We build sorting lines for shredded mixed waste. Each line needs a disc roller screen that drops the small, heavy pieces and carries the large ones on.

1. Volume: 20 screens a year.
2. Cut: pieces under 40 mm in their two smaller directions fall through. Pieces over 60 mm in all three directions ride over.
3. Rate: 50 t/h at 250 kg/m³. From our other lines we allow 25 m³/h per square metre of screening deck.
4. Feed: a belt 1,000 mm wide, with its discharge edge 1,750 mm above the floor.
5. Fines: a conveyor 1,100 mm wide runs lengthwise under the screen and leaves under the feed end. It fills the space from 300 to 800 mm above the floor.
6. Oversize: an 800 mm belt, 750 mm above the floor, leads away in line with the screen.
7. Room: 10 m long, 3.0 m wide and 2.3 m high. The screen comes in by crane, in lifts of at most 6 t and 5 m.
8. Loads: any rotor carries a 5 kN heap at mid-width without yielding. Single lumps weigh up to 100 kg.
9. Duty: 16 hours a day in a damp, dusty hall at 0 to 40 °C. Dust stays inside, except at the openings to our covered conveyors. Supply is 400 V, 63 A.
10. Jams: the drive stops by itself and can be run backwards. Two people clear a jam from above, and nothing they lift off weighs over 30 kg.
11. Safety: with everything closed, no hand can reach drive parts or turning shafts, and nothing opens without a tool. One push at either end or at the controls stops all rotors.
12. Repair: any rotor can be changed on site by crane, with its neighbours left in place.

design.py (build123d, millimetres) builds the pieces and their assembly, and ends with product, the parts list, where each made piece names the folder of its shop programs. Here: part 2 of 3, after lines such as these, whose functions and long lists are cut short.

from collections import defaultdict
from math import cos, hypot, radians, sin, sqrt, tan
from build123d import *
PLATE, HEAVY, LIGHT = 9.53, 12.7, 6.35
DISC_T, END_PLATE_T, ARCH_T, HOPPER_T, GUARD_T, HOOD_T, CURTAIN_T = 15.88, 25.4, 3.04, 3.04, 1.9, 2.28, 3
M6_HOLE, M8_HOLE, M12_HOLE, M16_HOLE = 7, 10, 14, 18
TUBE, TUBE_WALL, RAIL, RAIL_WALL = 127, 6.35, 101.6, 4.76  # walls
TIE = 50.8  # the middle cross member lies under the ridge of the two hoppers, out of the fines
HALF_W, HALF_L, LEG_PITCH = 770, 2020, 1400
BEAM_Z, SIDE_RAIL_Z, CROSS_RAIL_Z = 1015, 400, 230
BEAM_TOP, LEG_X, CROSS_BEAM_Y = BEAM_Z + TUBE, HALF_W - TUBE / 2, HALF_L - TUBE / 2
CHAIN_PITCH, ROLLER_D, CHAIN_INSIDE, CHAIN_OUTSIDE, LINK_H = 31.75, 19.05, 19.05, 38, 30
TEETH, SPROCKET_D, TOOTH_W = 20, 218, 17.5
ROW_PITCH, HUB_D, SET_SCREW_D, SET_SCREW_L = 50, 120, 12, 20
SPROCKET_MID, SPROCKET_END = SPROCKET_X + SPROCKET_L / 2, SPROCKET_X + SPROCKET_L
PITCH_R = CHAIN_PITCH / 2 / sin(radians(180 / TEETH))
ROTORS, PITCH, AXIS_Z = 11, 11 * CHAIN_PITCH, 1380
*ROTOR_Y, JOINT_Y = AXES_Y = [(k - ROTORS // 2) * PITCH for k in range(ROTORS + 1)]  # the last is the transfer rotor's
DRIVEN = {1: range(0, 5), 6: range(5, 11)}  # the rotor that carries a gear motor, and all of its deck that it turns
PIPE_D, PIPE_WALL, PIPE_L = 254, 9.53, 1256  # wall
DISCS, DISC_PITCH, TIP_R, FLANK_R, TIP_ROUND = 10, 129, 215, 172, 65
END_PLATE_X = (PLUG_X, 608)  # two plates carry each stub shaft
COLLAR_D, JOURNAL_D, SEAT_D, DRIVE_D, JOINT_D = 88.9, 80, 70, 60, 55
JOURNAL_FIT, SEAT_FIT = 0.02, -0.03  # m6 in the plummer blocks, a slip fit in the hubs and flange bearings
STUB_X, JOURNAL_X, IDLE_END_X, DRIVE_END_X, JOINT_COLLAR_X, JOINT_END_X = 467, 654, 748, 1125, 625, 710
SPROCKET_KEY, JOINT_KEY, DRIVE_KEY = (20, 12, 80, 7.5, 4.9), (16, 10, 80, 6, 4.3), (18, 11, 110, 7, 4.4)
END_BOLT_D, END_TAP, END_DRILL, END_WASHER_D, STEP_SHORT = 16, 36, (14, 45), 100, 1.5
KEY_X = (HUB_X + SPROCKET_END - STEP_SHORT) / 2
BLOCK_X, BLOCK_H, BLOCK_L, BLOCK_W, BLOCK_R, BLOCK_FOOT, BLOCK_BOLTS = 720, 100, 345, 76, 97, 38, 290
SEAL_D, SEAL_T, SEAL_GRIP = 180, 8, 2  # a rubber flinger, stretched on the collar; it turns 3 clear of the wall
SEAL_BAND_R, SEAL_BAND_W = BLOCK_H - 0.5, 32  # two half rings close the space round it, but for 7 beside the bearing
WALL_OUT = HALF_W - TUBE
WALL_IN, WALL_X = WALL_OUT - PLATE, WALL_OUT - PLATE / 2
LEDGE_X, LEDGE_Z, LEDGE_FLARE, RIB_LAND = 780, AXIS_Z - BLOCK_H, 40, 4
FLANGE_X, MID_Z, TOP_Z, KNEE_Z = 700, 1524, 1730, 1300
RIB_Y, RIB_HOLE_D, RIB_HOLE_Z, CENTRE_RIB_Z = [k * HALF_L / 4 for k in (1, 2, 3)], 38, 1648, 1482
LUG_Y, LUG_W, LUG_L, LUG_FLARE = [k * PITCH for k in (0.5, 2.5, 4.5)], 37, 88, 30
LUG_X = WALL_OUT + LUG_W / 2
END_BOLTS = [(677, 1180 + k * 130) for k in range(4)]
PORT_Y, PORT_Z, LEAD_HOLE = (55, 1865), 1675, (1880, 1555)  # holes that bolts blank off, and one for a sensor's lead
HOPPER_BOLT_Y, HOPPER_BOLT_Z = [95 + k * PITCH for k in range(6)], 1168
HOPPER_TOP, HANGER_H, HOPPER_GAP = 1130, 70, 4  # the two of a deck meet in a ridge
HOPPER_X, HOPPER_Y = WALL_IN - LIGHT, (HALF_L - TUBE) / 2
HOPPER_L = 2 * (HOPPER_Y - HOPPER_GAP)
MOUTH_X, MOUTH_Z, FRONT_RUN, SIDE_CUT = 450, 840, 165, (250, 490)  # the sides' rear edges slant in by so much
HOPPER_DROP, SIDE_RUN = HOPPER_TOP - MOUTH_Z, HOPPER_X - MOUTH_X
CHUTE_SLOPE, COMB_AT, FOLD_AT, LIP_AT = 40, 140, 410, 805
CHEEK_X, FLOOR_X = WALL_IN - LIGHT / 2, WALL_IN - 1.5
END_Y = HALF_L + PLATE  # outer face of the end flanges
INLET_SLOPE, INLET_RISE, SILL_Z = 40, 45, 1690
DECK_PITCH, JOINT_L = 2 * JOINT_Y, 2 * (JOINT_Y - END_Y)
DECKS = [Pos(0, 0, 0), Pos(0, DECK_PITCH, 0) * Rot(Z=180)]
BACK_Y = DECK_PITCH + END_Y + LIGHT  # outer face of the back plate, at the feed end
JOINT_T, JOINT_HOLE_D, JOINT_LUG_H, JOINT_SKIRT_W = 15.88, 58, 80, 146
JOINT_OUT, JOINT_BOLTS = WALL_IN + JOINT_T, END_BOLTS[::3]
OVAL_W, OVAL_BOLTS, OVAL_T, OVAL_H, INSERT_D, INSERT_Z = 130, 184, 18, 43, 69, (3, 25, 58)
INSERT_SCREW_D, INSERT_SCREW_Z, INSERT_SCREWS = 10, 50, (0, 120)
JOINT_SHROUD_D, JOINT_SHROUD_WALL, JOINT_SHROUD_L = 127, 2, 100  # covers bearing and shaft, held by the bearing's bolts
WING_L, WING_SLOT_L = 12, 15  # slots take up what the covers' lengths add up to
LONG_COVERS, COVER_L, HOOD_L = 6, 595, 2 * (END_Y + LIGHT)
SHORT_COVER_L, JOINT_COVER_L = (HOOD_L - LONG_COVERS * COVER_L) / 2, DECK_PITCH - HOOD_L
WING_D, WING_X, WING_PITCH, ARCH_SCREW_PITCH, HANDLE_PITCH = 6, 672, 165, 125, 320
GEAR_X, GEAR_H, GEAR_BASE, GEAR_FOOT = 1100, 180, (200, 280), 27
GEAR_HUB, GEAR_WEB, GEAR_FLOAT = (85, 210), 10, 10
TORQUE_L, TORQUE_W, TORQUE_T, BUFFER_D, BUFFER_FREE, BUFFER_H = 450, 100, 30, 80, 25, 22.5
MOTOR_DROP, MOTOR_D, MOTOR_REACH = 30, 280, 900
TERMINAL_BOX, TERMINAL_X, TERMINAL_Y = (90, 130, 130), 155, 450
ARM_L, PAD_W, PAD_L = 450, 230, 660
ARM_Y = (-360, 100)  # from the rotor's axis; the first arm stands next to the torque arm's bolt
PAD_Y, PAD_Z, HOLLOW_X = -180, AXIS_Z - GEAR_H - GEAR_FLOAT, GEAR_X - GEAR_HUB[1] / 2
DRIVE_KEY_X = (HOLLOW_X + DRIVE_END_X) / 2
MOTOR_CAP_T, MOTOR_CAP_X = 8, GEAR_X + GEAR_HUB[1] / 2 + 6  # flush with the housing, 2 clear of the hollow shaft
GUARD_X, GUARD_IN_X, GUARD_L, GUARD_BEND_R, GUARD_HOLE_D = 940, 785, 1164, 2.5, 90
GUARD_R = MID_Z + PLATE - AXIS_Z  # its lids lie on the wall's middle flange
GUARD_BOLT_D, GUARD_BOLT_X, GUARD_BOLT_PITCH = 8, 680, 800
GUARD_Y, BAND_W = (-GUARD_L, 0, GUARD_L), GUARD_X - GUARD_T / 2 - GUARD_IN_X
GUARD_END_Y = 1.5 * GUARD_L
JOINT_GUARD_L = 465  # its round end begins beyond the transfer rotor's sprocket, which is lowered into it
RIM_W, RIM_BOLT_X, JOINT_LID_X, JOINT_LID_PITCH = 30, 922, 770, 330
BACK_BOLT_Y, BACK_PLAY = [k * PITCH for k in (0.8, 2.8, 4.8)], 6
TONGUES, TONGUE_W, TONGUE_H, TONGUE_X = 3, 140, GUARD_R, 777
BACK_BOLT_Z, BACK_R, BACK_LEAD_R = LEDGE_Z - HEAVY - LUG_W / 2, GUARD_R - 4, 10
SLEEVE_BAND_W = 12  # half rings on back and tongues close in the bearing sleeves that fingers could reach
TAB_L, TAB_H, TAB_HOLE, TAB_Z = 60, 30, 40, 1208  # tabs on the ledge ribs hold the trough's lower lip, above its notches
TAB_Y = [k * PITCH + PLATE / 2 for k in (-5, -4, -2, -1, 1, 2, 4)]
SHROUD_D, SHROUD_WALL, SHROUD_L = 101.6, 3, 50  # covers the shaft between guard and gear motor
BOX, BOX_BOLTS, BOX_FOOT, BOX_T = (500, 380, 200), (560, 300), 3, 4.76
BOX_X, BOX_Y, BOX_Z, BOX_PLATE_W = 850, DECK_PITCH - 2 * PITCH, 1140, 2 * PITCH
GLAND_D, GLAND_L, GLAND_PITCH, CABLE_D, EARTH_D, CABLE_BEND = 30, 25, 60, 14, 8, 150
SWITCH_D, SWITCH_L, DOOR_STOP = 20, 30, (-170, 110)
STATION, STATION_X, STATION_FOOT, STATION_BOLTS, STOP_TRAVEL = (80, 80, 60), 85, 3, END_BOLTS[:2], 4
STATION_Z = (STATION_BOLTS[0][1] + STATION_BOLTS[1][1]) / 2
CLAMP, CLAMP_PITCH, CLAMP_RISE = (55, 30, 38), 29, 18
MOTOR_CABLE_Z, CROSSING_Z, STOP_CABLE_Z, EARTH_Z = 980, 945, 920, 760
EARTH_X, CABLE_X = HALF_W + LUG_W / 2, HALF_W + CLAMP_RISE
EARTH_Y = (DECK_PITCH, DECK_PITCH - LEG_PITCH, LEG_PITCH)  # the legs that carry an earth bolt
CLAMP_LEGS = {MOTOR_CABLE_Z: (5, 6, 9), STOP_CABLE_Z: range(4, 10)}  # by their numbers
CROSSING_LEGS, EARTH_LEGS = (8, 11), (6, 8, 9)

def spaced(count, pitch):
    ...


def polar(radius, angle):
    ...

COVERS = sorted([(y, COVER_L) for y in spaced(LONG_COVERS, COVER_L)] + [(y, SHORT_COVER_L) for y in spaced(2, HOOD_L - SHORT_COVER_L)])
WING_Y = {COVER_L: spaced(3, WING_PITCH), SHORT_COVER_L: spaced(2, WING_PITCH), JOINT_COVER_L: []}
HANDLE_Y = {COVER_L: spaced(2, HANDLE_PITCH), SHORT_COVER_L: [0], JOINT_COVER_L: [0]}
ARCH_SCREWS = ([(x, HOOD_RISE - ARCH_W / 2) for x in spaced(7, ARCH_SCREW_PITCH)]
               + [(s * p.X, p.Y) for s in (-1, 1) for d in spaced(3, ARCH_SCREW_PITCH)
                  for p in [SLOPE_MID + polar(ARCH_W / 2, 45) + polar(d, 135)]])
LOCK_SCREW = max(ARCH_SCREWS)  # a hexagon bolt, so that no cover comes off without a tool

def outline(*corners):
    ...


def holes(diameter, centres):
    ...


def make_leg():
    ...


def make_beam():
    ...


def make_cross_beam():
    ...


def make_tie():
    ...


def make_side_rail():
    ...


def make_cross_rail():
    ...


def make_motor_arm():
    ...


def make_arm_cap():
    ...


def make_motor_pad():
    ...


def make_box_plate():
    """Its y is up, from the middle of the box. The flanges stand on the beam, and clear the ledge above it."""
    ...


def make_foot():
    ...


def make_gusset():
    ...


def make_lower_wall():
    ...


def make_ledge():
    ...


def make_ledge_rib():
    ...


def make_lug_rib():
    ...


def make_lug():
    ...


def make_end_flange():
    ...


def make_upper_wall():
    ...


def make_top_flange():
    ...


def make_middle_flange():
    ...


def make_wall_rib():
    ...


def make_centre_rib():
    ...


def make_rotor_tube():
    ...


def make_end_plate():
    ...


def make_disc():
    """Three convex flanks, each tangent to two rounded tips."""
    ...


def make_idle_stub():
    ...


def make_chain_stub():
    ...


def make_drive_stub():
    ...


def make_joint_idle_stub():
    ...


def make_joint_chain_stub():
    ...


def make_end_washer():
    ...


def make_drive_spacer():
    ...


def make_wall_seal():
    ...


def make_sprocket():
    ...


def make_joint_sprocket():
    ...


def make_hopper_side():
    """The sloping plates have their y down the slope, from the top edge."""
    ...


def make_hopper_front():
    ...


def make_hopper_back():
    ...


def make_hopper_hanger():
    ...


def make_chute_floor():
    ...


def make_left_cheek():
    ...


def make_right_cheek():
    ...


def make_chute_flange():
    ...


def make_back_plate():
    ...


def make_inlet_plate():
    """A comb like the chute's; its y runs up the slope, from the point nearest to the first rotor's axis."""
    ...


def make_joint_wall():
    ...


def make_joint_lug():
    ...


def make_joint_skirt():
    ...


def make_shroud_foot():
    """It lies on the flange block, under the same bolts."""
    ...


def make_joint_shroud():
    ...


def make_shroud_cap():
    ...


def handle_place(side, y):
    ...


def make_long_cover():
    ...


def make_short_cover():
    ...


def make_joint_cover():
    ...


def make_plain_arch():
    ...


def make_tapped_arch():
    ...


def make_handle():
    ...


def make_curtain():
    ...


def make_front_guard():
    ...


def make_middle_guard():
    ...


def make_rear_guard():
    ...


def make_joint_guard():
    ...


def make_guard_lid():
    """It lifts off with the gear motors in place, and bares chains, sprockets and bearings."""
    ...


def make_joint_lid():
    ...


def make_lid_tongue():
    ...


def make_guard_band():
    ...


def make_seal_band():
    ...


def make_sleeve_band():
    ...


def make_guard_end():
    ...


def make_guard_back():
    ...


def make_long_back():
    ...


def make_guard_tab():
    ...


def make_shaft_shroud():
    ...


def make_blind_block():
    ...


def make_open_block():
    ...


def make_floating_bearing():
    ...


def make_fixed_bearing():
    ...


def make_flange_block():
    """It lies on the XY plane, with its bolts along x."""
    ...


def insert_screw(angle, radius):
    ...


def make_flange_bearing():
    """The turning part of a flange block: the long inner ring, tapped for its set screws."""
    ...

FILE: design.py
def make_gear_motor():
    """The output axis lies along x, the motor along y."""
    hub_d, hub_l = GEAR_HUB
    motor, radius = Plane.ZX.shift_origin((0, 0, -MOTOR_DROP)), MOTOR_D / 2
    with BuildPart() as unit:
        with BuildSketch(Plane.YZ):
            with Locations((40, 10 - GEAR_H)):
                RectangleRounded(320, 290, 30, align=(Align.CENTER, Align.MIN))
        extrude(amount=55, both=True)
        with BuildSketch(Plane.YZ):
            Circle(90)
        extrude(amount=hub_l / 2 - 3, both=True)
        with BuildSketch(Plane.YZ):
            Circle(55)
        extrude(amount=hub_l / 2 + 10)
        with BuildSketch(Plane.XY.offset(-GEAR_H)):
            RectangleRounded(*GEAR_BASE, 10)
        extrude(amount=GEAR_FOOT)
        with BuildSketch(Plane.XY.offset(PAD_Z + BUFFER_H - AXIS_Z)):  # torque arm
            SlotCenterPoint((0, -TORQUE_L / 2), (0, 0), TORQUE_W)
            holes(M16_HOLE + 8, [(0, -TORQUE_L)])
        extrude(amount=TORQUE_T)
        for start, end, r in ((190, 300, 100), (300, 340, radius), (340, 700, radius - 25), (700, MOTOR_REACH, radius)):
            with BuildSketch(motor.offset(start)):
                Circle(r)
            extrude(amount=end - start)
        fillet(unit.edges().sort_by(Axis.Y)[-1], 25)
        with BuildSketch(motor.offset(350)):  # cooling fins
            with PolarLocations(radius - 18, 20):
                Rectangle(28, 5)
        extrude(amount=350)
        with BuildSketch(motor.offset(MOTOR_REACH)):  # fan grille
            with PolarLocations(70, 12):
                Rectangle(60, 8)
        extrude(amount=-5, mode=Mode.SUBTRACT)
        with Locations((TERMINAL_X, TERMINAL_Y, -MOTOR_DROP)):  # terminal box and its cable gland
            Box(*TERMINAL_BOX)
            with Locations((0, 0, -(TERMINAL_BOX[2] + GLAND_L) / 2)):
                Cylinder(GLAND_D / 2, GLAND_L)
        with Locations((0, 520, radius - MOTOR_DROP + 12)):  # lifting eye
            Torus(17, 5, rotation=(90, 0, 0))
        Cylinder(hub_d / 2 + 0.03, 2 * hub_l, rotation=(0, 90, 0), mode=Mode.SUBTRACT)
        Cylinder(hub_d / 2 + 10.5, 40.1, rotation=(0, 90, 0), mode=Mode.SUBTRACT)
    return unit.part


def make_hollow_shaft():
    """The turning part of a gear motor."""
    with BuildPart() as shaft:
        Cylinder(GEAR_HUB[0] / 2, GEAR_HUB[1])
        Cylinder(GEAR_HUB[0] / 2 + 10, 40)
        with BuildSketch():
            Circle(DRIVE_D / 2)
            Rectangle(DRIVE_D / 2 + DRIVE_KEY[4], DRIVE_KEY[0], align=(Align.MIN, Align.CENTER))
        extrude(amount=GEAR_HUB[1], both=True, mode=Mode.SUBTRACT)
        with BuildSketch(Plane.XY.offset(DRIVE_END_X + STEP_SHORT - GEAR_X)):  # retaining washer, behind its circlip
            Circle(GEAR_HUB[0] / 2)
            holes(M16_HOLE, [(0, 0)])
        extrude(amount=GEAR_WEB)
    return shaft.part


def make_motor_cap():
    with BuildPart() as cap:
        Cylinder(GEAR_HUB[0] / 2 + 0.04, MOTOR_CAP_T)
    return cap.part


def make_buffer():  # drawn free; its bolt squeezes it to BUFFER_H
    with BuildPart() as buffer:
        Cylinder(BUFFER_D / 2, BUFFER_FREE)
        Hole(M16_HOLE / 2)
    return buffer.part


def make_starter_box():
    """Its back lies on the XY plane, and y is up."""
    width, height, depth = BOX
    with BuildPart() as box:
        with BuildSketch():
            RectangleRounded(BOX_BOLTS[0] + 40, height, 10)
            holes(M12_HOLE, GridLocations(*BOX_BOLTS, 2, 2).local_locations)
        extrude(amount=BOX_FOOT)
        with BuildSketch():
            RectangleRounded(width, height, 10)
        extrude(amount=depth)
        with BuildSketch(Plane.XZ.offset(height / 2)):
            with Locations([(x, depth / 2) for x in spaced(7, GLAND_PITCH)]):
                Circle(GLAND_D / 2)
        extrude(amount=GLAND_L)
        with BuildSketch(Plane.XY.offset(depth)):  # inlet socket, IEC 60309, 63 A
            with Locations((width / 2 - 80, 80 - height / 2)):
                Circle(35)
                Circle(31, mode=Mode.SUBTRACT)
        extrude(amount=70)
        with BuildSketch(Plane.XY.offset(depth)):
            with Locations((0, DOOR_STOP[1])), GridLocations(GLAND_PITCH, 0, 3, 1):
                Circle(15)
        extrude(amount=12)
        with Locations((0, 0, depth), (*DOOR_STOP, depth)):
            Hole(SWITCH_D / 2 + 0.1, SWITCH_L)
    return box.part


def make_stop_station():
    """It lies on the XY plane, with its two bolts on the y axis and the button beside them."""
    bolts = [(0, z - STATION_Z) for _, z in STATION_BOLTS]
    with BuildPart() as station:
        with BuildSketch():
            with Locations((STATION_X / 2, 0)):
                RectangleRounded(STATION_X + 40, 2 * bolts[1][1] + 40, 10)
            holes(M12_HOLE, bolts)
        extrude(amount=STATION_FOOT)
        with BuildSketch():
            with Locations((STATION_X, 0)):
                RectangleRounded(*STATION[:2], 8)
        extrude(amount=STATION[2])
        with Locations((STATION_X + (STATION[0] + GLAND_L) / 2, 0, STATION[2] / 2)):
            Cylinder(GLAND_D / 2, GLAND_L, rotation=(0, 90, 0))
        with Locations((STATION_X, 0, STATION[2])):
            Hole(SWITCH_D / 2 + 0.1, SWITCH_L)
    return station.part


def make_stop_button():
    """The mushroom of an emergency stop, which latches when it is pushed in."""
    with BuildPart() as button:
        with BuildSketch(Plane.XY.offset(STOP_TRAVEL - SWITCH_L)):
            Circle(SWITCH_D / 2)
        extrude(amount=SWITCH_L + 10)
        with BuildSketch(Plane.XY.offset(STOP_TRAVEL + 10)):
            Circle(20)
        extrude(amount=14)
        fillet(button.edges().sort_by(Axis.Z)[-1], 8)
    return button.part


def make_main_switch():
    """The turning part of the starter box."""
    with BuildPart() as handle:
        Cylinder(SWITCH_D / 2, SWITCH_L, align=(Align.CENTER, Align.CENTER, Align.MAX))
        Cylinder(35, 10, align=(Align.CENTER, Align.CENTER, Align.MIN))
        with BuildSketch():
            SlotOverall(110, 18)
        extrude(amount=40)
    return handle.part


def make_cable_clamp():
    """Its weld plate lies on the XY plane, and the cables run along y."""
    with BuildPart() as clamp:
        Box(*CLAMP, align=(Align.CENTER, Align.CENTER, Align.MIN))
        with BuildSketch(Plane.XZ):
            with Locations([(x, CLAMP_RISE) for x in spaced(2, CLAMP_PITCH)]):
                Circle(CABLE_D / 2)
        extrude(amount=CLAMP[1], both=True, mode=Mode.SUBTRACT)
    return clamp.part


def make_chain():
    """One loop in the XY plane, round wheels at x = 0 and x = PITCH."""
    turns = [90 + k * 360 / TEETH for k in range(TEETH // 2 + 1)]
    rollers = ([polar(PITCH_R, a) for a in turns] + [Vector(PITCH, 0) - polar(PITCH_R, a) for a in turns]
               + [Vector(k * CHAIN_PITCH, s * PITCH_R) for k in range(1, round(PITCH / CHAIN_PITCH)) for s in (-1, 1)])
    with BuildPart() as chain:
        with BuildSketch(Plane.XY.offset(CHAIN_INSIDE / 2)):
            with Locations((PITCH / 2, 0)):
                SlotCenterToCenter(PITCH, 2 * PITCH_R + LINK_H)
                SlotCenterToCenter(PITCH, 2 * PITCH_R - LINK_H, mode=Mode.SUBTRACT)
        extrude(amount=(CHAIN_OUTSIDE - CHAIN_INSIDE) / 2)
        mirror(about=Plane.XY)
        with Locations(rollers):
            Cylinder(ROLLER_D / 2, CHAIN_INSIDE)
    return chain.part


def make_key(width, height, length, *depths):
    with BuildPart() as key:
        with BuildSketch(Plane.YZ):
            SlotOverall(length, width, rotation=90)
        extrude(amount=height)
    return key.part


HEXAGONS = {6: (10, 4), 8: (13, 5.3), 12: (18, 7.5), 16: (24, 10)}  # across flats, height of the head
LOCK_NUTS = {12: (10.8, 14.4), 16: (14.8, 19.6)}  # height of the hexagon, and over the nylon ring
WELD_NUT_H, WELD_NUT_FLANGE = 10, (22.5, 3)


def make_bolt(d, length):
    with BuildPart() as bolt:
        with BuildSketch():
            RegularPolygon(HEXAGONS[d][0] / 2, 6, major_radius=False)
        extrude(amount=HEXAGONS[d][1])
        Cylinder(d / 2, length, align=(Align.CENTER, Align.CENTER, Align.MAX))
    return bolt.part


def make_nut(d):
    with BuildPart() as nut:
        with BuildSketch():
            RegularPolygon(HEXAGONS[d][0] / 2, 6, major_radius=False)
        extrude(amount=LOCK_NUTS[d][0])
        Cylinder(0.7 * d, LOCK_NUTS[d][1], align=(Align.CENTER, Align.CENTER, Align.MIN))
        Hole(d / 2)
    return nut.part


def make_weld_nut():
    with BuildPart() as nut:
        with BuildSketch():
            RegularPolygon(HEXAGONS[GUARD_BOLT_D][0] / 2, 6, major_radius=False)
        extrude(amount=WELD_NUT_H)
        Cylinder(WELD_NUT_FLANGE[0] / 2, WELD_NUT_FLANGE[1], align=(Align.CENTER, Align.CENTER, Align.MIN))
        Hole(GUARD_BOLT_D / 2)
    return nut.part


def make_set_screw(d, length):
    with BuildPart() as screw:
        Cylinder(d / 2, length, align=(Align.CENTER, Align.CENTER, Align.MAX))
        with BuildSketch():
            RegularPolygon(d / 4, 6, major_radius=False)
        extrude(amount=-d / 2, mode=Mode.SUBTRACT)
    return screw.part

def make_wing_screw(d, length):
    with BuildPart() as screw:
        with BuildSketch(Plane.XZ):
            outline((-5, 2), (5, 2), (16, 8), (16, 16), (9, 16), (3, 8), (-3, 8), (-9, 16), (-16, 16), (-16, 8))
        extrude(amount=1.2, both=True)
        Cylinder(d, 8, align=(Align.CENTER, Align.CENTER, Align.MIN))
        Cylinder(d / 2, length, align=(Align.CENTER, Align.CENTER, Align.MAX))
    return screw.part


# ---- Where each copy stands, what it is joined to, and the order of assembly
# Each steel weldment is painted as one, before anything is bolted to it

X, Y, Z = Vector(1, 0, 0), Vector(0, 1, 0), Vector(0, 0, 1)
SIDES, DRIVE_SIDE = (-1, 1), 1
places, joins, bodies, joints, couples, motors, sprockets = defaultdict(list), [], {"frame": []}, [], [], [], {}


def on(origin, x_dir, y_dir):
    return Plane(origin, x_dir=x_dir, z_dir=x_dir.cross(y_dir)).location


def along(origin, z_dir, x_dir=None):
    return Plane(origin, x_dir=x_dir, z_dir=z_dir).location


def weld(these, those):
    """MIG on steel, TIG on the stainless hood."""
    joins.extend([a, b, "weld"] for a in these for b in those)


class Steps(list):
    """Steps of assembly in a deck's coordinates. A path leads from a copy's place outward."""

    def __init__(self, deck):
        self.deck = deck

    def new(self, piece, spot):
        places[piece].append(self.deck * spot)
        return f"{piece}-{len(places[piece])}"

    def step(self, names, *path):
        moves = [list(move.rotate(Axis.Z, self.deck.orientation.Z)) for move in path]
        self.append({"put": names, "path": moves} if moves else {"put": names})
        return names

    def put(self, piece, spots, *path):
        return self.step([self.new(piece, spot) for spot in spots], *path)

    def fit(self, group, *path):
        """A group that was built aside goes in; it is called after its first copy."""
        name = next(s["put"][0] for s in group if "put" in s).strip("@") + " group"
        self.append({"group": name, "steps": group})
        self.step(["@" + name], *path)

    def bolt_up(self, size, length, heads, way, grip, bolt_exit=(), nut_exit=()):
        """Bolts whose heads bear at these points and face this way, and their nuts."""
        self.put(f"Bolt M{size}x{length}", [along(p, way) for p in heads], way * (length + 2), *bolt_exit)
        self.put(f"Nut M{size}", [along(Vector(p) - way * grip, -way) for p in heads], way * (grip - length - 2), *nut_exit)

def build_stand(steps):
    rows, legs, beams, level = spaced(3, LEG_PITCH), {}, {}, BEAM_Z + TUBE / 2
    for s in SIDES:
        feet = steps.put("Foot", [Pos(s * LEG_X, y, HEAVY / 2) for y in rows], Z * 50)
        legs[s] = steps.put("Leg", [Pos(s * LEG_X, y, (BEAM_Z + HEAVY) / 2) for y in rows], Z * 1100)
        for foot, leg in zip(feet, legs[s]):
            weld([foot], [leg])
        for k, y in enumerate(spaced(2, LEG_PITCH)):
            weld(steps.put("Side rail", [on((s * LEG_X, y, SIDE_RAIL_Z), -X, Z)], X * s * 150), legs[s][k:k + 2])
        beams[s] = steps.put("Beam", [on((s * LEG_X, 0, level), -X, Z)], Z * 150)
        weld(beams[s], legs[s])
    for k, y in enumerate(rows):
        weld(steps.put("Cross rail", [on((0, y, CROSS_RAIL_Z), Y, Z)], Y * 150, Z * 1200), [legs[s][k] for s in SIDES])
    cross = steps.put("Cross beam", [on((0, e * CROSS_BEAM_Y, level), Y, Z) for e in SIDES], Z * 150)
    tie = steps.put("Tie", [on((0, 0, BEAM_Z + TIE / 2), Y, Z)], Z * 150)
    weld(cross + tie, beams[-1] + beams[1])
    for s in SIDES:
        weld(steps.put("Gusset", [on((s * WALL_OUT, 0, BEAM_Z), X * -s, -Z)], Y * 150), [legs[s][1], *tie])
        for e in SIDES:
            gusset = steps.put("Gusset", [on((s * LEG_X, e * (LEG_PITCH + TUBE / 2), BEAM_Z), Y * e, -Z)], X * s * 100)
            weld(gusset, [legs[s][e + 1], *beams[s]])
    for k in DRIVEN:
        ys = [ROTOR_Y[k] + d for d in ARM_Y]
        arms = steps.put("Motor arm", [on((HALF_W + ARM_L / 2, y, level), Y, Z) for y in ys], X * 50)
        caps = steps.put("Arm cap", [on((HALF_W + ARM_L + LIGHT / 2, y, level), Y, Z) for y in ys], X * 50)
        weld(arms, beams[1] + steps.put("Motor pad", [Pos(GEAR_X, ROTOR_Y[k] + PAD_Y, PAD_Z)], Z * 100))
        for arm, cap in zip(arms, caps):
            weld([arm], [cap])
    for s in SIDES:
        for leg, y in zip(legs[s], rows):
            number = int(leg.split("-")[1])
            if number in EARTH_LEGS:
                weld([leg], steps.put("Lug", [Pos(s * EARTH_X, y, EARTH_Z - PLATE / 2)], X * s * 50))
            # Only a clamp's plate is welded on; the jaws are screwed to it over the cables
            for z, numbers in CLAMP_LEGS.items():
                if number in numbers:
                    weld([leg], steps.put("Cable clamp", [along((s * HALF_W, y, z), X * s, Z)], X * s * 50))
            if number in CROSSING_LEGS:
                weld([leg], steps.put("Cable clamp", [along((s * LEG_X, y + TUBE / 2, CROSSING_Z), Y, Z)], Y * 50))
    return beams


def build_lower_wall(steps, s, beam):
    walls = [steps.put("Lower wall", [on((s * WALL_X, 0, 0), Y * e, Z)], Z * 300) for e in SIDES]
    ribs = steps.put("Ledge rib", [on((0, y, 0), X * s, Z) for y in ROTOR_Y], X * s * 150)
    weld(*walls)
    weld(ribs, beam)
    ledges = []
    for e, wall, half in zip(SIDES, walls, (ribs[:ROTORS // 2 + 1], ribs[ROTORS // 2:])):
        ledge = steps.put("Ledge", [on((0, 0, LEDGE_Z - HEAVY / 2), Y * e, X * s)], X * s * 150)
        lugs = steps.put("Lug", [Pos(s * LUG_X, e * y, AXIS_Z - PLATE / 2) for y in LUG_Y], Z * 50)
        flange = steps.put("End flange", [on((0, e * (HALF_L + PLATE / 2), 0), X * s, Z)], Y * e * 50)
        weld(wall, beam + half + ledge + lugs + flange)
        weld(ledge, half + flange + ledges)
        ledges += ledge
        weld(flange, beam)
        if s == DRIVE_SIDE:
            weld(ledge, steps.put("Lug", [on((LEDGE_X - PLATE / 2, e * y, BACK_BOLT_Z), Z, Y) for y in BACK_BOLT_Y], X * 50))
    for y in ROTOR_Y:
        weld(steps.put("Seal band", [on((s * (WALL_OUT + SEAL_BAND_W / 2), y, AXIS_Z), Y, -Z)], X * s * 150), walls[y > 0])
    for y, rib in zip(ROTOR_Y, ribs):
        if s == DRIVE_SIDE and y + PLATE / 2 in TAB_Y:
            weld([rib], steps.put("Guard tab", [on((HALF_W - PLATE / 2, y + PLATE / 2, TAB_Z), Y, Z)], X * 50))


def on_slope(top, outward, run, offset):
    """A plate that slopes inward from its top edge, with its middle so far outside that edge."""
    down, normal = (-outward * run - Z * HOPPER_DROP).normalized(), (outward * HOPPER_DROP - Z * run).normalized()
    return on(Vector(top) + normal * offset, Y if outward.X else X, down)


def build_hopper(steps, e):
    group, middle = Steps(steps.deck), e * HOPPER_Y

    def sloping(piece, top, outward, run):
        return group.put(piece, [on_slope(top, outward, run, HOPPER_T / 2)], outward * 100)

    ends = sloping("Hopper front", (0, middle - HOPPER_L / 2, HOPPER_TOP), -Y, FRONT_RUN)
    sides = [sloping("Hopper side", (s * HOPPER_X, middle, HOPPER_TOP), X * s, SIDE_RUN) for s in SIDES]
    ends = ends + sloping("Hopper back", (0, middle + HOPPER_L / 2, HOPPER_TOP), Y, FRONT_RUN)
    for s, side in zip(SIDES, sides):  # the long seams are stitch welded, so that they stay straight
        weld(side, ends + group.put("Hopper hanger", [on((s * (WALL_IN - LIGHT / 2), 0, 0), Y * e, Z)], Z * 100))
    steps.fit(group, Z * 1000)
    for s in SIDES:
        heads = [(s * HOPPER_X, e * y, HOPPER_BOLT_Z) for y in HOPPER_BOLT_Y]
        steps.bolt_up(12, 35, heads, X * -s, LIGHT + PLATE, nut_exit=[X * s * 150])


def on_axis(k, x, s=1, out=0):
    """On a rotor's axis, facing outward; keys point to -y."""
    return along((s * x, AXES_Y[k] - out, AXIS_Z), X * s, -Y)


def weld_rotor(group, k, stubs):
    """Gives the name of the new body, and its two stub shafts."""
    tube = group.put("Rotor tube", [on_axis(k, 0)])
    body = f"rotor {len(places['Rotor tube'])}"
    bodies[body], shafts = list(tube), []
    for n, x in enumerate(spaced(DISCS - k % 2, DISC_PITCH)):  # each disc is turned half a lobe against the last
        disc = group.put("Disc", [on_axis(k, x) * Rot(Z=60 * (n + 1))], X * (PIPE_L / 2 - x + 30))
        weld(disc, tube)
        bodies[body] += disc
    for s, stub in zip(SIDES, stubs):
        end = Steps(group.deck)  # welded in with its journal in a V-block, and straightened to a run-out of 0.3
        shaft = end.put(stub, [on_axis(k, 0, s)])
        plates = [name for x in END_PLATE_X[::-1] for name in end.put("End plate", [on_axis(k, x, s)], X * -s * (x - STUB_X + 30))]
        group.fit(end, X * s * 260)
        weld(plates, shaft + tube)
        shafts += shaft
        bodies[body] += shaft + plates
    joints.append({"name": body, "type": "hinge", "on": "frame", "moves": body,
                   "at": list((group.deck * on_axis(k, 0)).position), "axis": [1, 0, 0]})
    return body, shafts


def build_rotor(steps, k):
    group = Steps(steps.deck)
    body, shafts = weld_rotor(group, k, ("Idle stub", "Drive stub" if k in DRIVEN else "Chain stub"))
    for s, shaft, block, ring in zip(SIDES, shafts, ("Blind block", "Open block"), ("Floating bearing", "Fixed bearing")):
        seal = group.put("Wall seal", [on_axis(k, JOURNAL_X - SEAL_T / 2, s)], X * s * 600)
        unit = [group.new(block, along((s * BLOCK_X, ROTOR_Y[k], AXIS_Z), X * s, Y * s)), group.new(ring, on_axis(k, BLOCK_X, s))]
        turning = seal + group.step(unit, X * s * 600)[1:]
        joins.extend([name, shaft, "press"] for name in turning)
        bodies[body] += turning
    steps.fit(group, Z * 800)
    return body


def build_upper_wall(steps, s):
    group = Steps(steps.deck)
    walls = [group.put("Upper wall", [on((s * WALL_X, 0, 0), Y * e, Z)], Y * e * 50) for e in SIDES]
    centre = group.put("Centre rib", [on((0, 0, 0), X * s, Z)], X * s * 100)
    weld(*walls)
    tops = []
    for e, wall in zip(SIDES, walls):
        top = group.put("Top flange", [on((0, 0, TOP_Z - PLATE / 2), Y * e, X * s)], Z * 50)
        middle = group.put("Middle flange", [on((0, 0, MID_Z + PLATE / 2), Y * e, X * s)], X * s * 100)
        ribs = group.put("Wall rib", [on((0, e * y, 0), X * s, Z) for y in RIB_Y], X * s * 100)
        weld(wall, centre + top + middle + ribs)
        weld(top + middle, centre + ribs)
        weld(top, tops)
        tops += top
        for y in LUG_Y:
            lug = group.put("Lug", [Pos(s * LUG_X, e * y, AXIS_Z + PLATE / 2)], X * s * 100)
            pair = group.put("Lug rib", [on((0, e * y + d, 0), X * s, Z) for d in spaced(2, LUG_L - PLATE)], X * s * 100)
            weld(wall, lug + pair)
            weld(pair, lug + middle)
    for y in ROTOR_Y:  # 1 higher than the lower half rings, so that the walls close first
        weld(group.put("Seal band", [on((s * (WALL_OUT + SEAL_BAND_W / 2), y, AXIS_Z + 1), Y, Z)], X * s * 100), walls[y > 0])
    steps.fit(group, Z * 400)
    aside = [X * s * 300]
    steps.bolt_up(12, 35, [(s * LUG_X, e * y, AXIS_Z + PLATE) for e in SIDES for y in LUG_Y], Z, 2 * PLATE, aside, aside)
    steps.bolt_up(12, 25, [(s * WALL_OUT, e * y, PORT_Z) for e in SIDES for y in PORT_Y], X * s, PLATE)


def build_guard_back(steps, discharge):
    for e in SIDES:
        group = Steps(steps.deck)
        back = group.put("Long back" if discharge and e > 0 else "Guard back", [on((LEDGE_X + GUARD_T / 2, 0, 0), Y * e, Z)])
        bands = [on((LEDGE_X - SLEEVE_BAND_W / 2, e * y, AXIS_Z), Y, -Z) for y in ROTOR_Y[-TONGUES:]]
        weld(back, group.put("Sleeve band", bands, X * -50))
        steps.fit(group, X * 500)
    heads = [(LEDGE_X + GUARD_T, e * y, BACK_BOLT_Z) for e in SIDES for y in BACK_BOLT_Y]
    steps.bolt_up(12, 30, heads, X, GUARD_T + PLATE, nut_exit=[Z * -70, X * 100])


def fit_sprocket(steps, k, body):
    """End bolts, set screws and the guard's bolts are set with thread locker."""
    piece, bore, key = ("Sprocket", SEAT_D, SPROCKET_KEY) if k < ROTORS else ("Joint sprocket", JOINT_D, JOINT_KEY)
    key_floor = bore / 2 - key[3]
    bodies[body] += steps.put(piece + " key", [on_axis(k, KEY_X, out=key_floor)], Y * -30, X * 450)
    sprockets[body], = steps.put(piece, [on_axis(k, SPROCKET_MID)], X * 450)
    screw = on_axis(k, SPROCKET_MID, out=key_floor + key[1] + SET_SCREW_L) * Rot(Y=90)
    bodies[body] += [sprockets[body], *steps.put("Set screw", [screw], Y * -100, X * 450)]
    if k in DRIVEN:
        bodies[body] += steps.put("Drive spacer", [on_axis(k, (SPROCKET_END + HOLLOW_X) / 2)], X * 350)
    else:
        bodies[body] += steps.put("End washer", [on_axis(k, SPROCKET_END + PLATE / 2)], X * 50)
        bodies[body] += steps.put("Bolt M16x40", [on_axis(k, SPROCKET_END + PLATE)], X * 50)


def fit_chain(steps, k, lead, led):
    """The loop from rotor k to the next; loops lie in the two rows by turns."""
    chain = steps.new("Chain", along((SPROCKET_MID + spaced(2, ROW_PITCH)[k % 2], AXES_Y[k], AXIS_Z), X, Y))
    steps.append({"put": [chain], "in_place": "wound"})
    couples.append({"follows": led, "drive": lead, "between": [sprockets[led], sprockets[lead]], "belt": chain})


def build_guard(steps, discharge):
    def length(piece, middle, pitch, *path):
        sheet = group.put(piece, [Pos(0, middle, AXIS_Z)], *path)
        nuts = [along((RIM_BOLT_X, middle + d, AXIS_Z + GUARD_R - GUARD_T), -Z, Y) for d in spaced(2, pitch)]
        weld(sheet, group.put("Weld nut", nuts, Z * -20, X * -300))
        return sheet

    for e, piece in ((0, "Middle guard"), (-1, "Front guard"), (1, "Rear guard")):
        group, rim = Steps(steps.deck), e * GUARD_END_Y
        sheet = length(piece, e * GUARD_L, GUARD_BOLT_PITCH)
        for k in DRIVEN:
            if abs(ROTOR_Y[k] - e * GUARD_L) < GUARD_L / 2:
                weld(sheet, group.put("Shaft shroud", [on_axis(k, GUARD_X + (GUARD_T + SHROUD_L) / 2)], X * 50))
        if discharge and e > 0:  # goes on to the transfer rotor
            rear, sheet = sheet, length("Joint guard", rim + JOINT_GUARD_L / 2, JOINT_LID_PITCH, Y * 50)
            weld(rear, sheet)
            rim += JOINT_GUARD_L
        if e:
            band = group.put("Guard band", [on((GUARD_IN_X + BAND_W / 2, rim, AXIS_Z), Z, Y * e)], Y * e * 50)
            end = group.put("Guard end", [on((GUARD_X, rim, AXIS_Z), Z, Y * e)], X * 50)
            weld(sheet, band + end)
            weld(band, end)
        steps.fit(group, X * 600)
    steps.put("Bolt M8x12", [along((HALF_W + GUARD_T, y + TAB_HOLE, TAB_Z), X) for y in TAB_Y], X * 20)


def build_lids(deck, discharge):
    steps = Steps(deck)
    lids = [("Guard lid", y, GUARD_BOLT_PITCH, (GUARD_BOLT_X, RIM_BOLT_X)) for y in GUARD_Y]
    if discharge:
        lids.append(("Joint lid", GUARD_END_Y + JOINT_GUARD_L / 2, JOINT_LID_PITCH, (RIM_BOLT_X,)))
    for piece, middle, pitch, rows in lids:
        group = Steps(deck)
        lid = group.put(piece, [Pos(0, middle, AXIS_Z)])
        if middle:
            ys = [JOINT_Y] if piece == "Joint lid" else ROTOR_Y[-TONGUES:] if middle > 0 else ROTOR_Y[:TONGUES]
            tongues = group.put("Lid tongue", [on((TONGUE_X, y, AXIS_Z + GUARD_R), Y, Z) for y in ys], Z * -50)
            weld(lid, tongues)
            if piece == "Guard lid":
                band_x = TONGUE_X - (GUARD_T + SLEEVE_BAND_W) / 2
                bands = group.put("Sleeve band", [on((band_x, y, AXIS_Z + 1), Y, Z) for y in ys], X * -50)
                for tongue, band in zip(tongues, bands):
                    weld([tongue], [band])
        steps.fit(group, Z * (TONGUE_H + 10), X * 700)
        steps.put("Bolt M8x12", [Pos(x, middle + d, AXIS_Z + GUARD_R + GUARD_T) for x in rows for d in spaced(2, pitch)], Z * 20, X * 100)
    return steps


def build_motor(steps, k, body):
    key = steps.put("Drive key", [on_axis(k, DRIVE_KEY_X, out=DRIVE_D / 2 - DRIVE_KEY[3])], Y * -30)
    unit = [steps.new("Gear motor", Pos(GEAR_X, ROTOR_Y[k], AXIS_Z)), steps.new("Hollow shaft", on_axis(k, GEAR_X))]
    bodies[body] += key + steps.step(unit, X * 300)[1:]
    bodies[body] += steps.put("Bolt M16x40", [on_axis(k, DRIVE_END_X + STEP_SHORT + GEAR_WEB)], X * 150)
    cap, = steps.put("Motor cap", [on_axis(k, MOTOR_CAP_X)], X * 50)
    joins.append([cap, unit[0], "press"])
    anchor, stack = Vector(GEAR_X, ROTOR_Y[k] - TORQUE_L, PAD_Z), 2 * BUFFER_H + TORQUE_T
    steps.put("Buffer", [Pos(anchor + Z * z) for z in (BUFFER_H / 2, stack - BUFFER_H / 2)], X * 200)
    steps.put("End washer", [Pos(anchor + Z * (stack + PLATE / 2))], Z * 50)
    steps.put("End washer", [Pos(anchor - Z * (LIGHT + PLATE / 2))], Y * -150)  # spreads the bolt's pull under the pad
    steps.bolt_up(16, 130, [anchor - Z * (LIGHT + PLATE)], -Z, LIGHT + stack + 2 * PLATE)
    motors.append(body)


def build_controls(steps, beam):
    """On the feed deck's idle side, in that deck's coordinates."""
    def place(y, z, out):
        return on((-BOX_X - out, DECK_PITCH - BOX_Y - y, BOX_Z + z), -Y, Z)

    weld(beam, steps.put("Box plate", [place(0, 0, 0)], X * -100))
    door, stop = place(0, 0, BOX[2]), place(*DOOR_STOP, BOX[2])
    box, switch, button = steps.step([steps.new("Starter box", place(0, 0, 0)), steps.new("Main switch", door), steps.new("Door stop", stop)], X * -50)
    heads = [place(y, z, BOX_FOOT).position for y in spaced(2, BOX_BOLTS[0]) for z in spaced(2, BOX_BOLTS[1])]
    steps.bolt_up(12, 25, heads, -X, BOX_FOOT + BOX_T, nut_exit=[Z * -500])
    control("main switch", "hinge", steps.deck * door, 90, switch, box)
    control("door stop", "slide", steps.deck * stop, STOP_TRAVEL, button, box)


def control(name, kind, spot, travel, handle, case):
    bodies[name] = [handle]
    joints.append({"name": name, "type": kind, "on": "frame", "moves": name, "at": list(spot.position),
                   "axis": list(-spot.z_axis.direction), "range": [0, travel], "holds_by": [handle, case]})


def build_deck(place, discharge):
    steps = Steps(place)
    beams = build_stand(steps)
    for s in SIDES:
        build_lower_wall(steps, s, beams[s])
    for e in SIDES:
        build_hopper(steps, e)
    rotors = [build_rotor(steps, k) for k in range(ROTORS)]
    for s in SIDES:
        heads = [(s * BLOCK_X, y + d, LEDGE_Z - HEAVY) for y in ROTOR_Y for d in spaced(2, BLOCK_BOLTS)]
        steps.bolt_up(16, 75, heads, -Z, HEAVY + BLOCK_FOOT, [X * s * 100], [X * s * 60, Z * 300])
    for s in SIDES:
        build_upper_wall(steps, s)
    build_guard_back(steps, discharge)
    for k, body in enumerate(rotors):
        fit_sprocket(steps, k, body)
    for driven, turned in DRIVEN.items():
        for k in turned[:-1]:  # the loops lead away from the driven rotor
            fit_chain(steps, k, *rotors[k:k + 2][::1 if k >= driven else -1])
    build_guard(steps, discharge)
    for k in DRIVEN:
        build_motor(steps, k, rotors[k])
    if not discharge:
        build_controls(steps, beams[-DRIVE_SIDE])
    return steps, rotors


def bolt_end(steps, name, y, way):
    """Bolts the chute or the inlet on, with an emergency stop under two of the bolts."""
    spot = along((STATION_BOLTS[0][0], y, STATION_Z), way, X)
    mushroom = spot * Pos(STATION_X, 0, STATION[2])
    case, button = steps.step([steps.new("Stop station", spot), steps.new("Stop button", mushroom)], way * 50)
    control(name, "slide", mushroom, STOP_TRAVEL, button, case)
    for s in SIDES:
        for x, z in END_BOLTS:
            foot = STATION_FOOT if s > 0 and (x, z) in STATION_BOLTS else 0
            nut_exit = [X * s * 150] if z < LEDGE_Z else [X * s * 60, Z * 800]
            steps.bolt_up(12, 35, [Vector(s * x, y, z) + way * foot], way, foot + LIGHT + PLATE, [X * s * 150], nut_exit)

def join_decks(steps, feed_deck, last_rotor):
    """The transfer rotor is lowered in with its walls, and takes its drive from the discharge deck's last rotor."""
    group = Steps(steps.deck)
    body, shafts = weld_rotor(group, ROTORS, ("Joint idle stub", "Joint chain stub"))
    for s, shaft in zip(SIDES, shafts):
        side = Steps(steps.deck)
        wall = side.put("Joint wall", [on((s * (WALL_IN + JOINT_T / 2), JOINT_Y, 0), Y, Z)])
        lugs = [on((0, JOINT_Y + d, z), X * s, Z) for d in spaced(2, JOINT_L - PLATE) for _, z in JOINT_BOLTS]
        weld(wall, side.put("Joint lug", lugs, X * s * 50))
        weld(wall, side.put("Joint skirt", [on_slope((s * WALL_IN, JOINT_Y, HOPPER_TOP), X * s, SIDE_RUN, -LIGHT / 2)], X * -s * 50))
        group.fit(side, X * s * 500)
        face = along((s * JOINT_OUT, JOINT_Y, AXIS_Z), X * s, Z)
        _, ring = group.step([group.new("Flange block", face), group.new("Flange bearing", face)], X * s * 300)
        bodies[body].append(ring)
        for screw in (face * insert_screw(angle, (JOINT_D + SEAT_FIT) / 2 + INSERT_SCREW_D) for angle in INSERT_SCREWS):
            bodies[body] += group.put("Bearing screw", [screw], screw.z_axis.direction * 12, X * s * 100)
        shroud, top = Steps(steps.deck), OVAL_T + LIGHT
        foot = shroud.put("Shroud foot", [face * Pos(0, 0, top - LIGHT / 2)])
        tube = shroud.put("Joint shroud", [face * Pos(0, 0, top + JOINT_SHROUD_L / 2)], X * s * 50)
        weld(foot, tube)
        if s != DRIVE_SIDE:
            weld(tube, shroud.put("Shroud cap", [face * Pos(0, 0, top + JOINT_SHROUD_L + GUARD_T / 2)], X * s * 50))
        group.fit(shroud, X * s * 300)
        group.put("Bolt M16x40", [face * Pos(z, 0, top) for z in spaced(2, OVAL_BOLTS)], X * s * 100)
    fit_sprocket(group, ROTORS, body)
    steps.fit(group, Z * 1000)
    steps.fit(feed_deck, Y * 400)
    for e in SIDES:
        for s in SIDES:
            heads = [(s * x, JOINT_Y + e * (JOINT_L / 2 - PLATE), z) for x, z in JOINT_BOLTS]
            steps.bolt_up(12, 35, heads, Y * -e, 2 * PLATE, [X * s * 150], [X * s * 150])
    fit_chain(steps, ROTORS - 1, last_rotor, body)


def build_chute(steps):
    group, down = Steps(steps.deck), (-Y).rotate(Axis.X, CHUTE_SLOPE)
    axis, normal = Vector(0, ROTOR_Y[0], AXIS_Z), down.cross(X)
    floor = group.put("Chute floor", [on(axis - normal * (PLATE / 2), X, down)])
    for s, piece in zip(SIDES, ("Left cheek", "Right cheek")):
        side = group.put(piece, [on(axis + X * s * CHEEK_X, down, normal)], normal * 100)
        weld(side, floor + group.put("Chute flange", [on((0, -END_Y - LIGHT / 2, 0), X * s, Z)], X * s * 100))
    steps.fit(group, Y * -400)
    bolt_end(steps, "chute stop", -END_Y - LIGHT, -Y)

def build_inlet(steps):
    group, up = Steps(steps.deck), Y.rotate(Axis.X, INLET_SLOPE)
    back = group.put("Back plate", [on((0, BACK_Y - LIGHT / 2, 0), X, Z)])
    comb = Vector(0, DECK_PITCH + ROTOR_Y[-1], AXIS_Z) + X.cross(up) * (INLET_RISE + PLATE / 2)
    weld(back, group.put("Inlet plate", [on(comb, X, up)], Y * -50))
    steps.fit(group, Y * 350)
    bolt_end(steps, "feed stop", BACK_Y, Y)
    steps.bolt_up(12, 25, [(EARTH_X, y, EARTH_Z) for y in EARTH_Y], Z, PLATE, [X * 100], [X * 100])


def cable(diameter, finish, *route):
    return {"d": diameter, "finish": finish, "through": [["frame", list(point), list(way)] for point, way in route]}


def from_box(gland, e):
    """Down from a gland, counted from the middle one, and off along the machine; the outer cables lie highest."""
    start, drop = Vector(BOX_X + BOX[2] / 2, BOX_Y + e * gland * GLAND_PITCH, BOX_Z - BOX[1] / 2 - GLAND_L), CABLE_BEND - gland * CLAMP_PITCH
    return [(start, -Z), (start + (Y * e - Z) * drop, Y * e)]


def motor_cables():
    """Each has three phases, earth and a pair for the thermal cut-out, runs in clamps on the legs, and rises between the arms
    of its bracket. The feed deck's have two phases crossed, so that all rotors turn toward the chute."""
    pad_z, gland_z = (BEAM_TOP + PAD_Z - LIGHT) / 2, AXIS_Z - MOTOR_DROP - TERMINAL_BOX[2] / 2 - GLAND_L
    crossing = DECK_PITCH - TUBE / 2 - CLAMP_RISE

    def to_motor(s, y):
        return [((s * GEAR_X, y, BEAM_TOP - TUBE / 3), Z), ((s * GEAR_X, y + s * ARM_Y[1], pad_z), Y * s),
                ((s * GEAR_X, y + 2 * s * ARM_Y[1], pad_z), Y * s), ((s * (GEAR_X + TERMINAL_X), y + s * TERMINAL_Y, gland_z), Z)]

    for n, (k, rise) in enumerate(zip(DRIVEN, spaced(2, CLAMP_PITCH))):
        y, z = ROTOR_Y[k], MOTOR_CABLE_Z + rise
        yield cable(CABLE_D, "black rubber", *from_box(2 + n, -1), ((CABLE_X, DECK_PITCH - LEG_PITCH, z), -Y),
                    ((CABLE_X, y + CABLE_BEND, z), -Y), ((CABLE_X + CABLE_BEND, y, z), X), *to_motor(1, y))
        y, z, e = DECK_PITCH - y, CROSSING_Z + rise, 1 if y < 0 else -1
        yield cable(CABLE_D, "black rubber", *from_box(1 + n, 1), ((HALF_W, crossing, z), -X), ((-HALF_W, crossing, z), -X),
                    ((-HALF_W - CABLE_BEND, crossing + e * CABLE_BEND, z), Y * e), *to_motor(-1, y))


def stop_cables():
    """Two pairs from each emergency stop to the safety relay, which drops all four starters."""
    x, z = STATION_BOLTS[0][0] + STATION_X + STATION[0] / 2 + GLAND_L, STOP_CABLE_Z - CLAMP_PITCH / 2
    for e, gland, first, face in ((-1, 1, DECK_PITCH - LEG_PITCH, -END_Y - LIGHT), (1, 3, DECK_PITCH, BACK_Y)):
        y = face + e * STATION[2] / 2
        yield cable(CABLE_D, "black rubber", *from_box(gland, e), ((CABLE_X, first, z), Y * e), ((CABLE_X, y - 2 * e * CABLE_BEND, z), Y * e),
                    ((x + CABLE_BEND / 2, y, STATION_Z - CABLE_BEND), Z), ((x, y, STATION_Z), -X))


def earth_leads():
    """From the box to the feed deck, and from that to the discharge deck, on lugs left bare of paint."""
    def terminal(y, e):  # a ring terminal under the bolt's head; the lead is drawn up to the head
        return EARTH_X, y + e * HEXAGONS[12][0] / 2, EARTH_Z + EARTH_D / 2

    yield cable(EARTH_D, "green plastic", *from_box(0, 1), (terminal(EARTH_Y[0], -1), Y))
    yield cable(EARTH_D, "green plastic", (terminal(EARTH_Y[1], -1), -Y), (terminal(EARTH_Y[2], 1), -Y))


def build_hood(steps):
    def upright(y):
        return on((0, y, TOP_Z), X, Z)

    def arch_screws(y):
        steps.put("Wing screw", [along((x, y, TOP_Z + z), -Y, X) for x, z in ARCH_SCREWS if (x, z) != LOCK_SCREW], Y * -20)
        steps.put("Bolt M6x12", [along((LOCK_SCREW[0], y, TOP_Z + LOCK_SCREW[1]), -Y, X)], Y * -20)

    pieces = {COVER_L: "Long cover", SHORT_COVER_L: "Short cover", JOINT_COVER_L: "Joint cover"}
    covers = [*COVERS, (JOINT_Y, JOINT_COVER_L), *[(DECK_PITCH + y, length) for y, length in COVERS]]
    for n, (y, length) in enumerate(covers):
        group = Steps(steps.deck)
        sheet = group.put(pieces[length], [Pos(0, y, TOP_Z)])
        for e, piece, thickness in zip(SIDES, ("Tapped arch", "Plain arch"), (LIGHT, ARCH_T)):
            weld(sheet, group.put(piece, [upright(y + e * (length - thickness) / 2)], Y * e * 50))
        for s in SIDES:
            weld(sheet, group.put("Handle", [Pos(0, y, TOP_Z) * handle_place(s, d) for d in HANDLE_Y[length]], (X * s + Z) * 40))
        steps.fit(group, Z * 400)
        for d in WING_Y[length]:
            steps.put("Wing screw", [along((s * WING_X, y + d, TOP_Z + HOOD_T), Z, Y) for s in SIDES], Z * 20)
        if n:
            arch_screws(y - length / 2 - ARCH_T)
    face = -HOOD_L / 2
    steps.put("Curtain", [upright(face - CURTAIN_T / 2)], Y * -50)
    steps.put("Plain arch", [upright(face - CURTAIN_T - ARCH_T / 2)], Y * -50)
    arch_screws(face - CURTAIN_T - ARCH_T)


def copies(piece, shape):
    return [place * shape for place in places[piece]]


def made(material, finish, *names):
    return {name: {"folder": name.lower().replace(" ", "_"), "material": material, "finish": finish} for name in names}


def bought(what, *names, **words):
    return {name: {"bought": what, **words} for name in names}


if __name__ == "__main__":
    order, front_rotors = build_deck(DECKS[0], discharge=True)
    join_decks(order, build_deck(DECKS[1], discharge=False)[0], front_rotors[-1])
    order += build_lids(DECKS[0], discharge=True) + build_lids(DECKS[1], discharge=False)
    build_chute(order)
    build_inlet(order)
    build_hood(order)

    assembly = Compound(children=[
        *copies("Foot", make_foot()),  # Foot
        *copies("Leg", make_leg()),  # Leg
        *copies("Side rail", make_side_rail()),  # Side rail
        *copies("Cross rail", make_cross_rail()),  # Cross rail
        *copies("Beam", make_beam()),  # Beam
        *copies("Cross beam", make_cross_beam()),  # Cross beam
        *copies("Tie", make_tie()),  # Tie
        *copies("Gusset", make_gusset()),  # Gusset
        *copies("Motor arm", make_motor_arm()),  # Motor arm
        *copies("Arm cap", make_arm_cap()),  # Arm cap
        *copies("Motor pad", make_motor_pad()),  # Motor pad
        *copies("Box plate", make_box_plate()),  # Box plate
        *copies("Lower wall", make_lower_wall()),  # Lower wall
        *copies("Ledge", make_ledge()),  # Ledge
        *copies("Ledge rib", make_ledge_rib()),  # Ledge rib
        *copies("End flange", make_end_flange()),  # End flange
        *copies("Lug", make_lug()),  # Lug
        *copies("Lug rib", make_lug_rib()),  # Lug rib
        *copies("Upper wall", make_upper_wall()),  # Upper wall
        *copies("Top flange", make_top_flange()),  # Top flange
        *copies("Middle flange", make_middle_flange()),  # Middle flange
        *copies("Wall rib", make_wall_rib()),  # Wall rib
        *copies("Centre rib", make_centre_rib()),  # Centre rib
        *copies("Hopper side", make_hopper_side()),  # Hopper side
        *copies("Hopper front", make_hopper_front()),  # Hopper front
        *copies("Hopper back", make_hopper_back()),  # Hopper back
        *copies("Hopper hanger", make_hopper_hanger()),  # Hopper hanger
        *copies("Rotor tube", make_rotor_tube()),  # Rotor tube
        *copies("Disc", make_disc()),  # Disc
        *copies("End plate", make_end_plate()),  # End plate
        *copies("Idle stub", make_idle_stub()),  # Idle stub
        *copies("Chain stub", make_chain_stub()),  # Chain stub
        *copies("Drive stub", make_drive_stub()),  # Drive stub
        *copies("Joint idle stub", make_joint_idle_stub()),  # Joint idle stub
        *copies("Joint chain stub", make_joint_chain_stub()),  # Joint chain stub
        *copies("End washer", make_end_washer()),  # End washer
        *copies("Drive spacer", make_drive_spacer()),  # Drive spacer
        *copies("Wall seal", make_wall_seal()),  # Wall seal
        *copies("Sprocket", make_sprocket()),  # Sprocket
        *copies("Joint sprocket", make_joint_sprocket()),  # Joint sprocket
        *copies("Chute floor", make_chute_floor()),  # Chute floor
        *copies("Left cheek", make_left_cheek()),  # Left cheek
        *copies("Right cheek", make_right_cheek()),  # Right cheek
        *copies("Chute flange", make_chute_flange()),  # Chute flange
        *copies("Back plate", make_back_plate()),  # Back plate
        *copies("Joint wall", make_joint_wall()),  # Joint wall
        *copies("Joint lug", make_joint_lug()),  # Joint lug
        *copies("Joint skirt", make_joint_skirt()),  # Joint skirt
        *copies("Inlet plate", make_inlet_plate()),  # Inlet plate
        *copies("Long cover", make_long_cover()),  # Long cover
        *copies("Short cover", make_short_cover()),  # Short cover
        *copies("Joint cover", make_joint_cover()),  # Joint cover
        *copies("Plain arch", make_plain_arch()),  # Plain arch
        *copies("Tapped arch", make_tapped_arch()),  # Tapped arch
        *copies("Handle", make_handle()),  # Handle
        *copies("Curtain", make_curtain()),  # Curtain
        *copies("Front guard", make_front_guard()),  # Front guard
        *copies("Middle guard", make_middle_guard()),  # Middle guard
        *copies("Rear guard", make_rear_guard()),  # Rear guard
        *copies("Joint guard", make_joint_guard()),  # Joint guard
        *copies("Guard lid", make_guard_lid()),  # Guard lid
        *copies("Joint lid", make_joint_lid()),  # Joint lid
        *copies("Lid tongue", make_lid_tongue()),  # Lid tongue
        *copies("Guard band", make_guard_band()),  # Guard band
        *copies("Seal band", make_seal_band()),  # Seal band
        *copies("Sleeve band", make_sleeve_band()),  # Sleeve band
        *copies("Guard end", make_guard_end()),  # Guard end
        *copies("Guard back", make_guard_back()),  # Guard back
        *copies("Long back", make_long_back()),  # Long back
        *copies("Guard tab", make_guard_tab()),  # Guard tab
        *copies("Shaft shroud", make_shaft_shroud()),  # Shaft shroud
        *copies("Shroud foot", make_shroud_foot()),  # Shroud foot
        *copies("Joint shroud", make_joint_shroud()),  # Joint shroud
        *copies("Shroud cap", make_shroud_cap()),  # Shroud cap
        *copies("Blind block", make_blind_block()),  # Blind block
        *copies("Floating bearing", make_floating_bearing()),  # Floating bearing
        *copies("Open block", make_open_block()),  # Open block
        *copies("Fixed bearing", make_fixed_bearing()),  # Fixed bearing
        *copies("Flange block", make_flange_block()),  # Flange block
        *copies("Flange bearing", make_flange_bearing()),  # Flange bearing
        *copies("Gear motor", make_gear_motor()),  # Gear motor
        *copies("Hollow shaft", make_hollow_shaft()),  # Hollow shaft
        *copies("Motor cap", make_motor_cap()),  # Motor cap
        *copies("Buffer", make_buffer()),  # Buffer
        *copies("Starter box", make_starter_box()),  # Starter box
        *copies("Main switch", make_main_switch()),  # Main switch
        *copies("Door stop", make_stop_button()),  # Door stop
        *copies("Stop station", make_stop_station()),  # Stop station
        *copies("Stop button", make_stop_button()),  # Stop button
        *copies("Cable clamp", make_cable_clamp()),  # Cable clamp
        *copies("Chain", make_chain()),  # Chain
        *copies("Sprocket key", make_key(*SPROCKET_KEY)),  # Sprocket key
        *copies("Joint sprocket key", make_key(*JOINT_KEY)),  # Joint sprocket key
        *copies("Drive key", make_key(*DRIVE_KEY)),  # Drive key
        *copies("Set screw", make_set_screw(SET_SCREW_D, SET_SCREW_L)),  # Set screw
        *copies("Bearing screw", make_set_screw(INSERT_SCREW_D, INSERT_SCREW_D)),  # Bearing screw
        *copies("Wing screw", make_wing_screw(WING_D, WING_L)),  # Wing screw
        *copies("Bolt M6x12", make_bolt(6, 12)),  # Bolt M6x12
        *copies("Bolt M8x12", make_bolt(8, 12)),  # Bolt M8x12
        *copies("Bolt M12x25", make_bolt(12, 25)),  # Bolt M12x25
        *copies("Bolt M12x30", make_bolt(12, 30)),  # Bolt M12x30
        *copies("Bolt M12x35", make_bolt(12, 35)),  # Bolt M12x35
        *copies("Bolt M16x40", make_bolt(16, 40)),  # Bolt M16x40
        *copies("Bolt M16x75", make_bolt(16, 75)),  # Bolt M16x75
        *copies("Bolt M16x130", make_bolt(16, 130)),  # Bolt M16x130
        *copies("Weld nut", make_weld_nut()),  # Weld nut
        *copies("Nut M12", make_nut(12)),  # Nut M12
        *copies("Nut M16", make_nut(16)),  # Nut M16
    ])

    GREY, YELLOW, STEEL = "#c3cdc8 paint", "#f0b40a paint", "mild steel S235"
    BLIND_BLOCK = "split plummer block with floating spherical roller bearing, 80 mm bore, blind cover"
    OPEN_BLOCK = "split plummer block with fixed spherical roller bearing, 80 mm bore, through shaft"
    FLANGE_BLOCK = "oval flange bearing UCFL 211, 55 mm bore, with set screws and triple-lip seals"
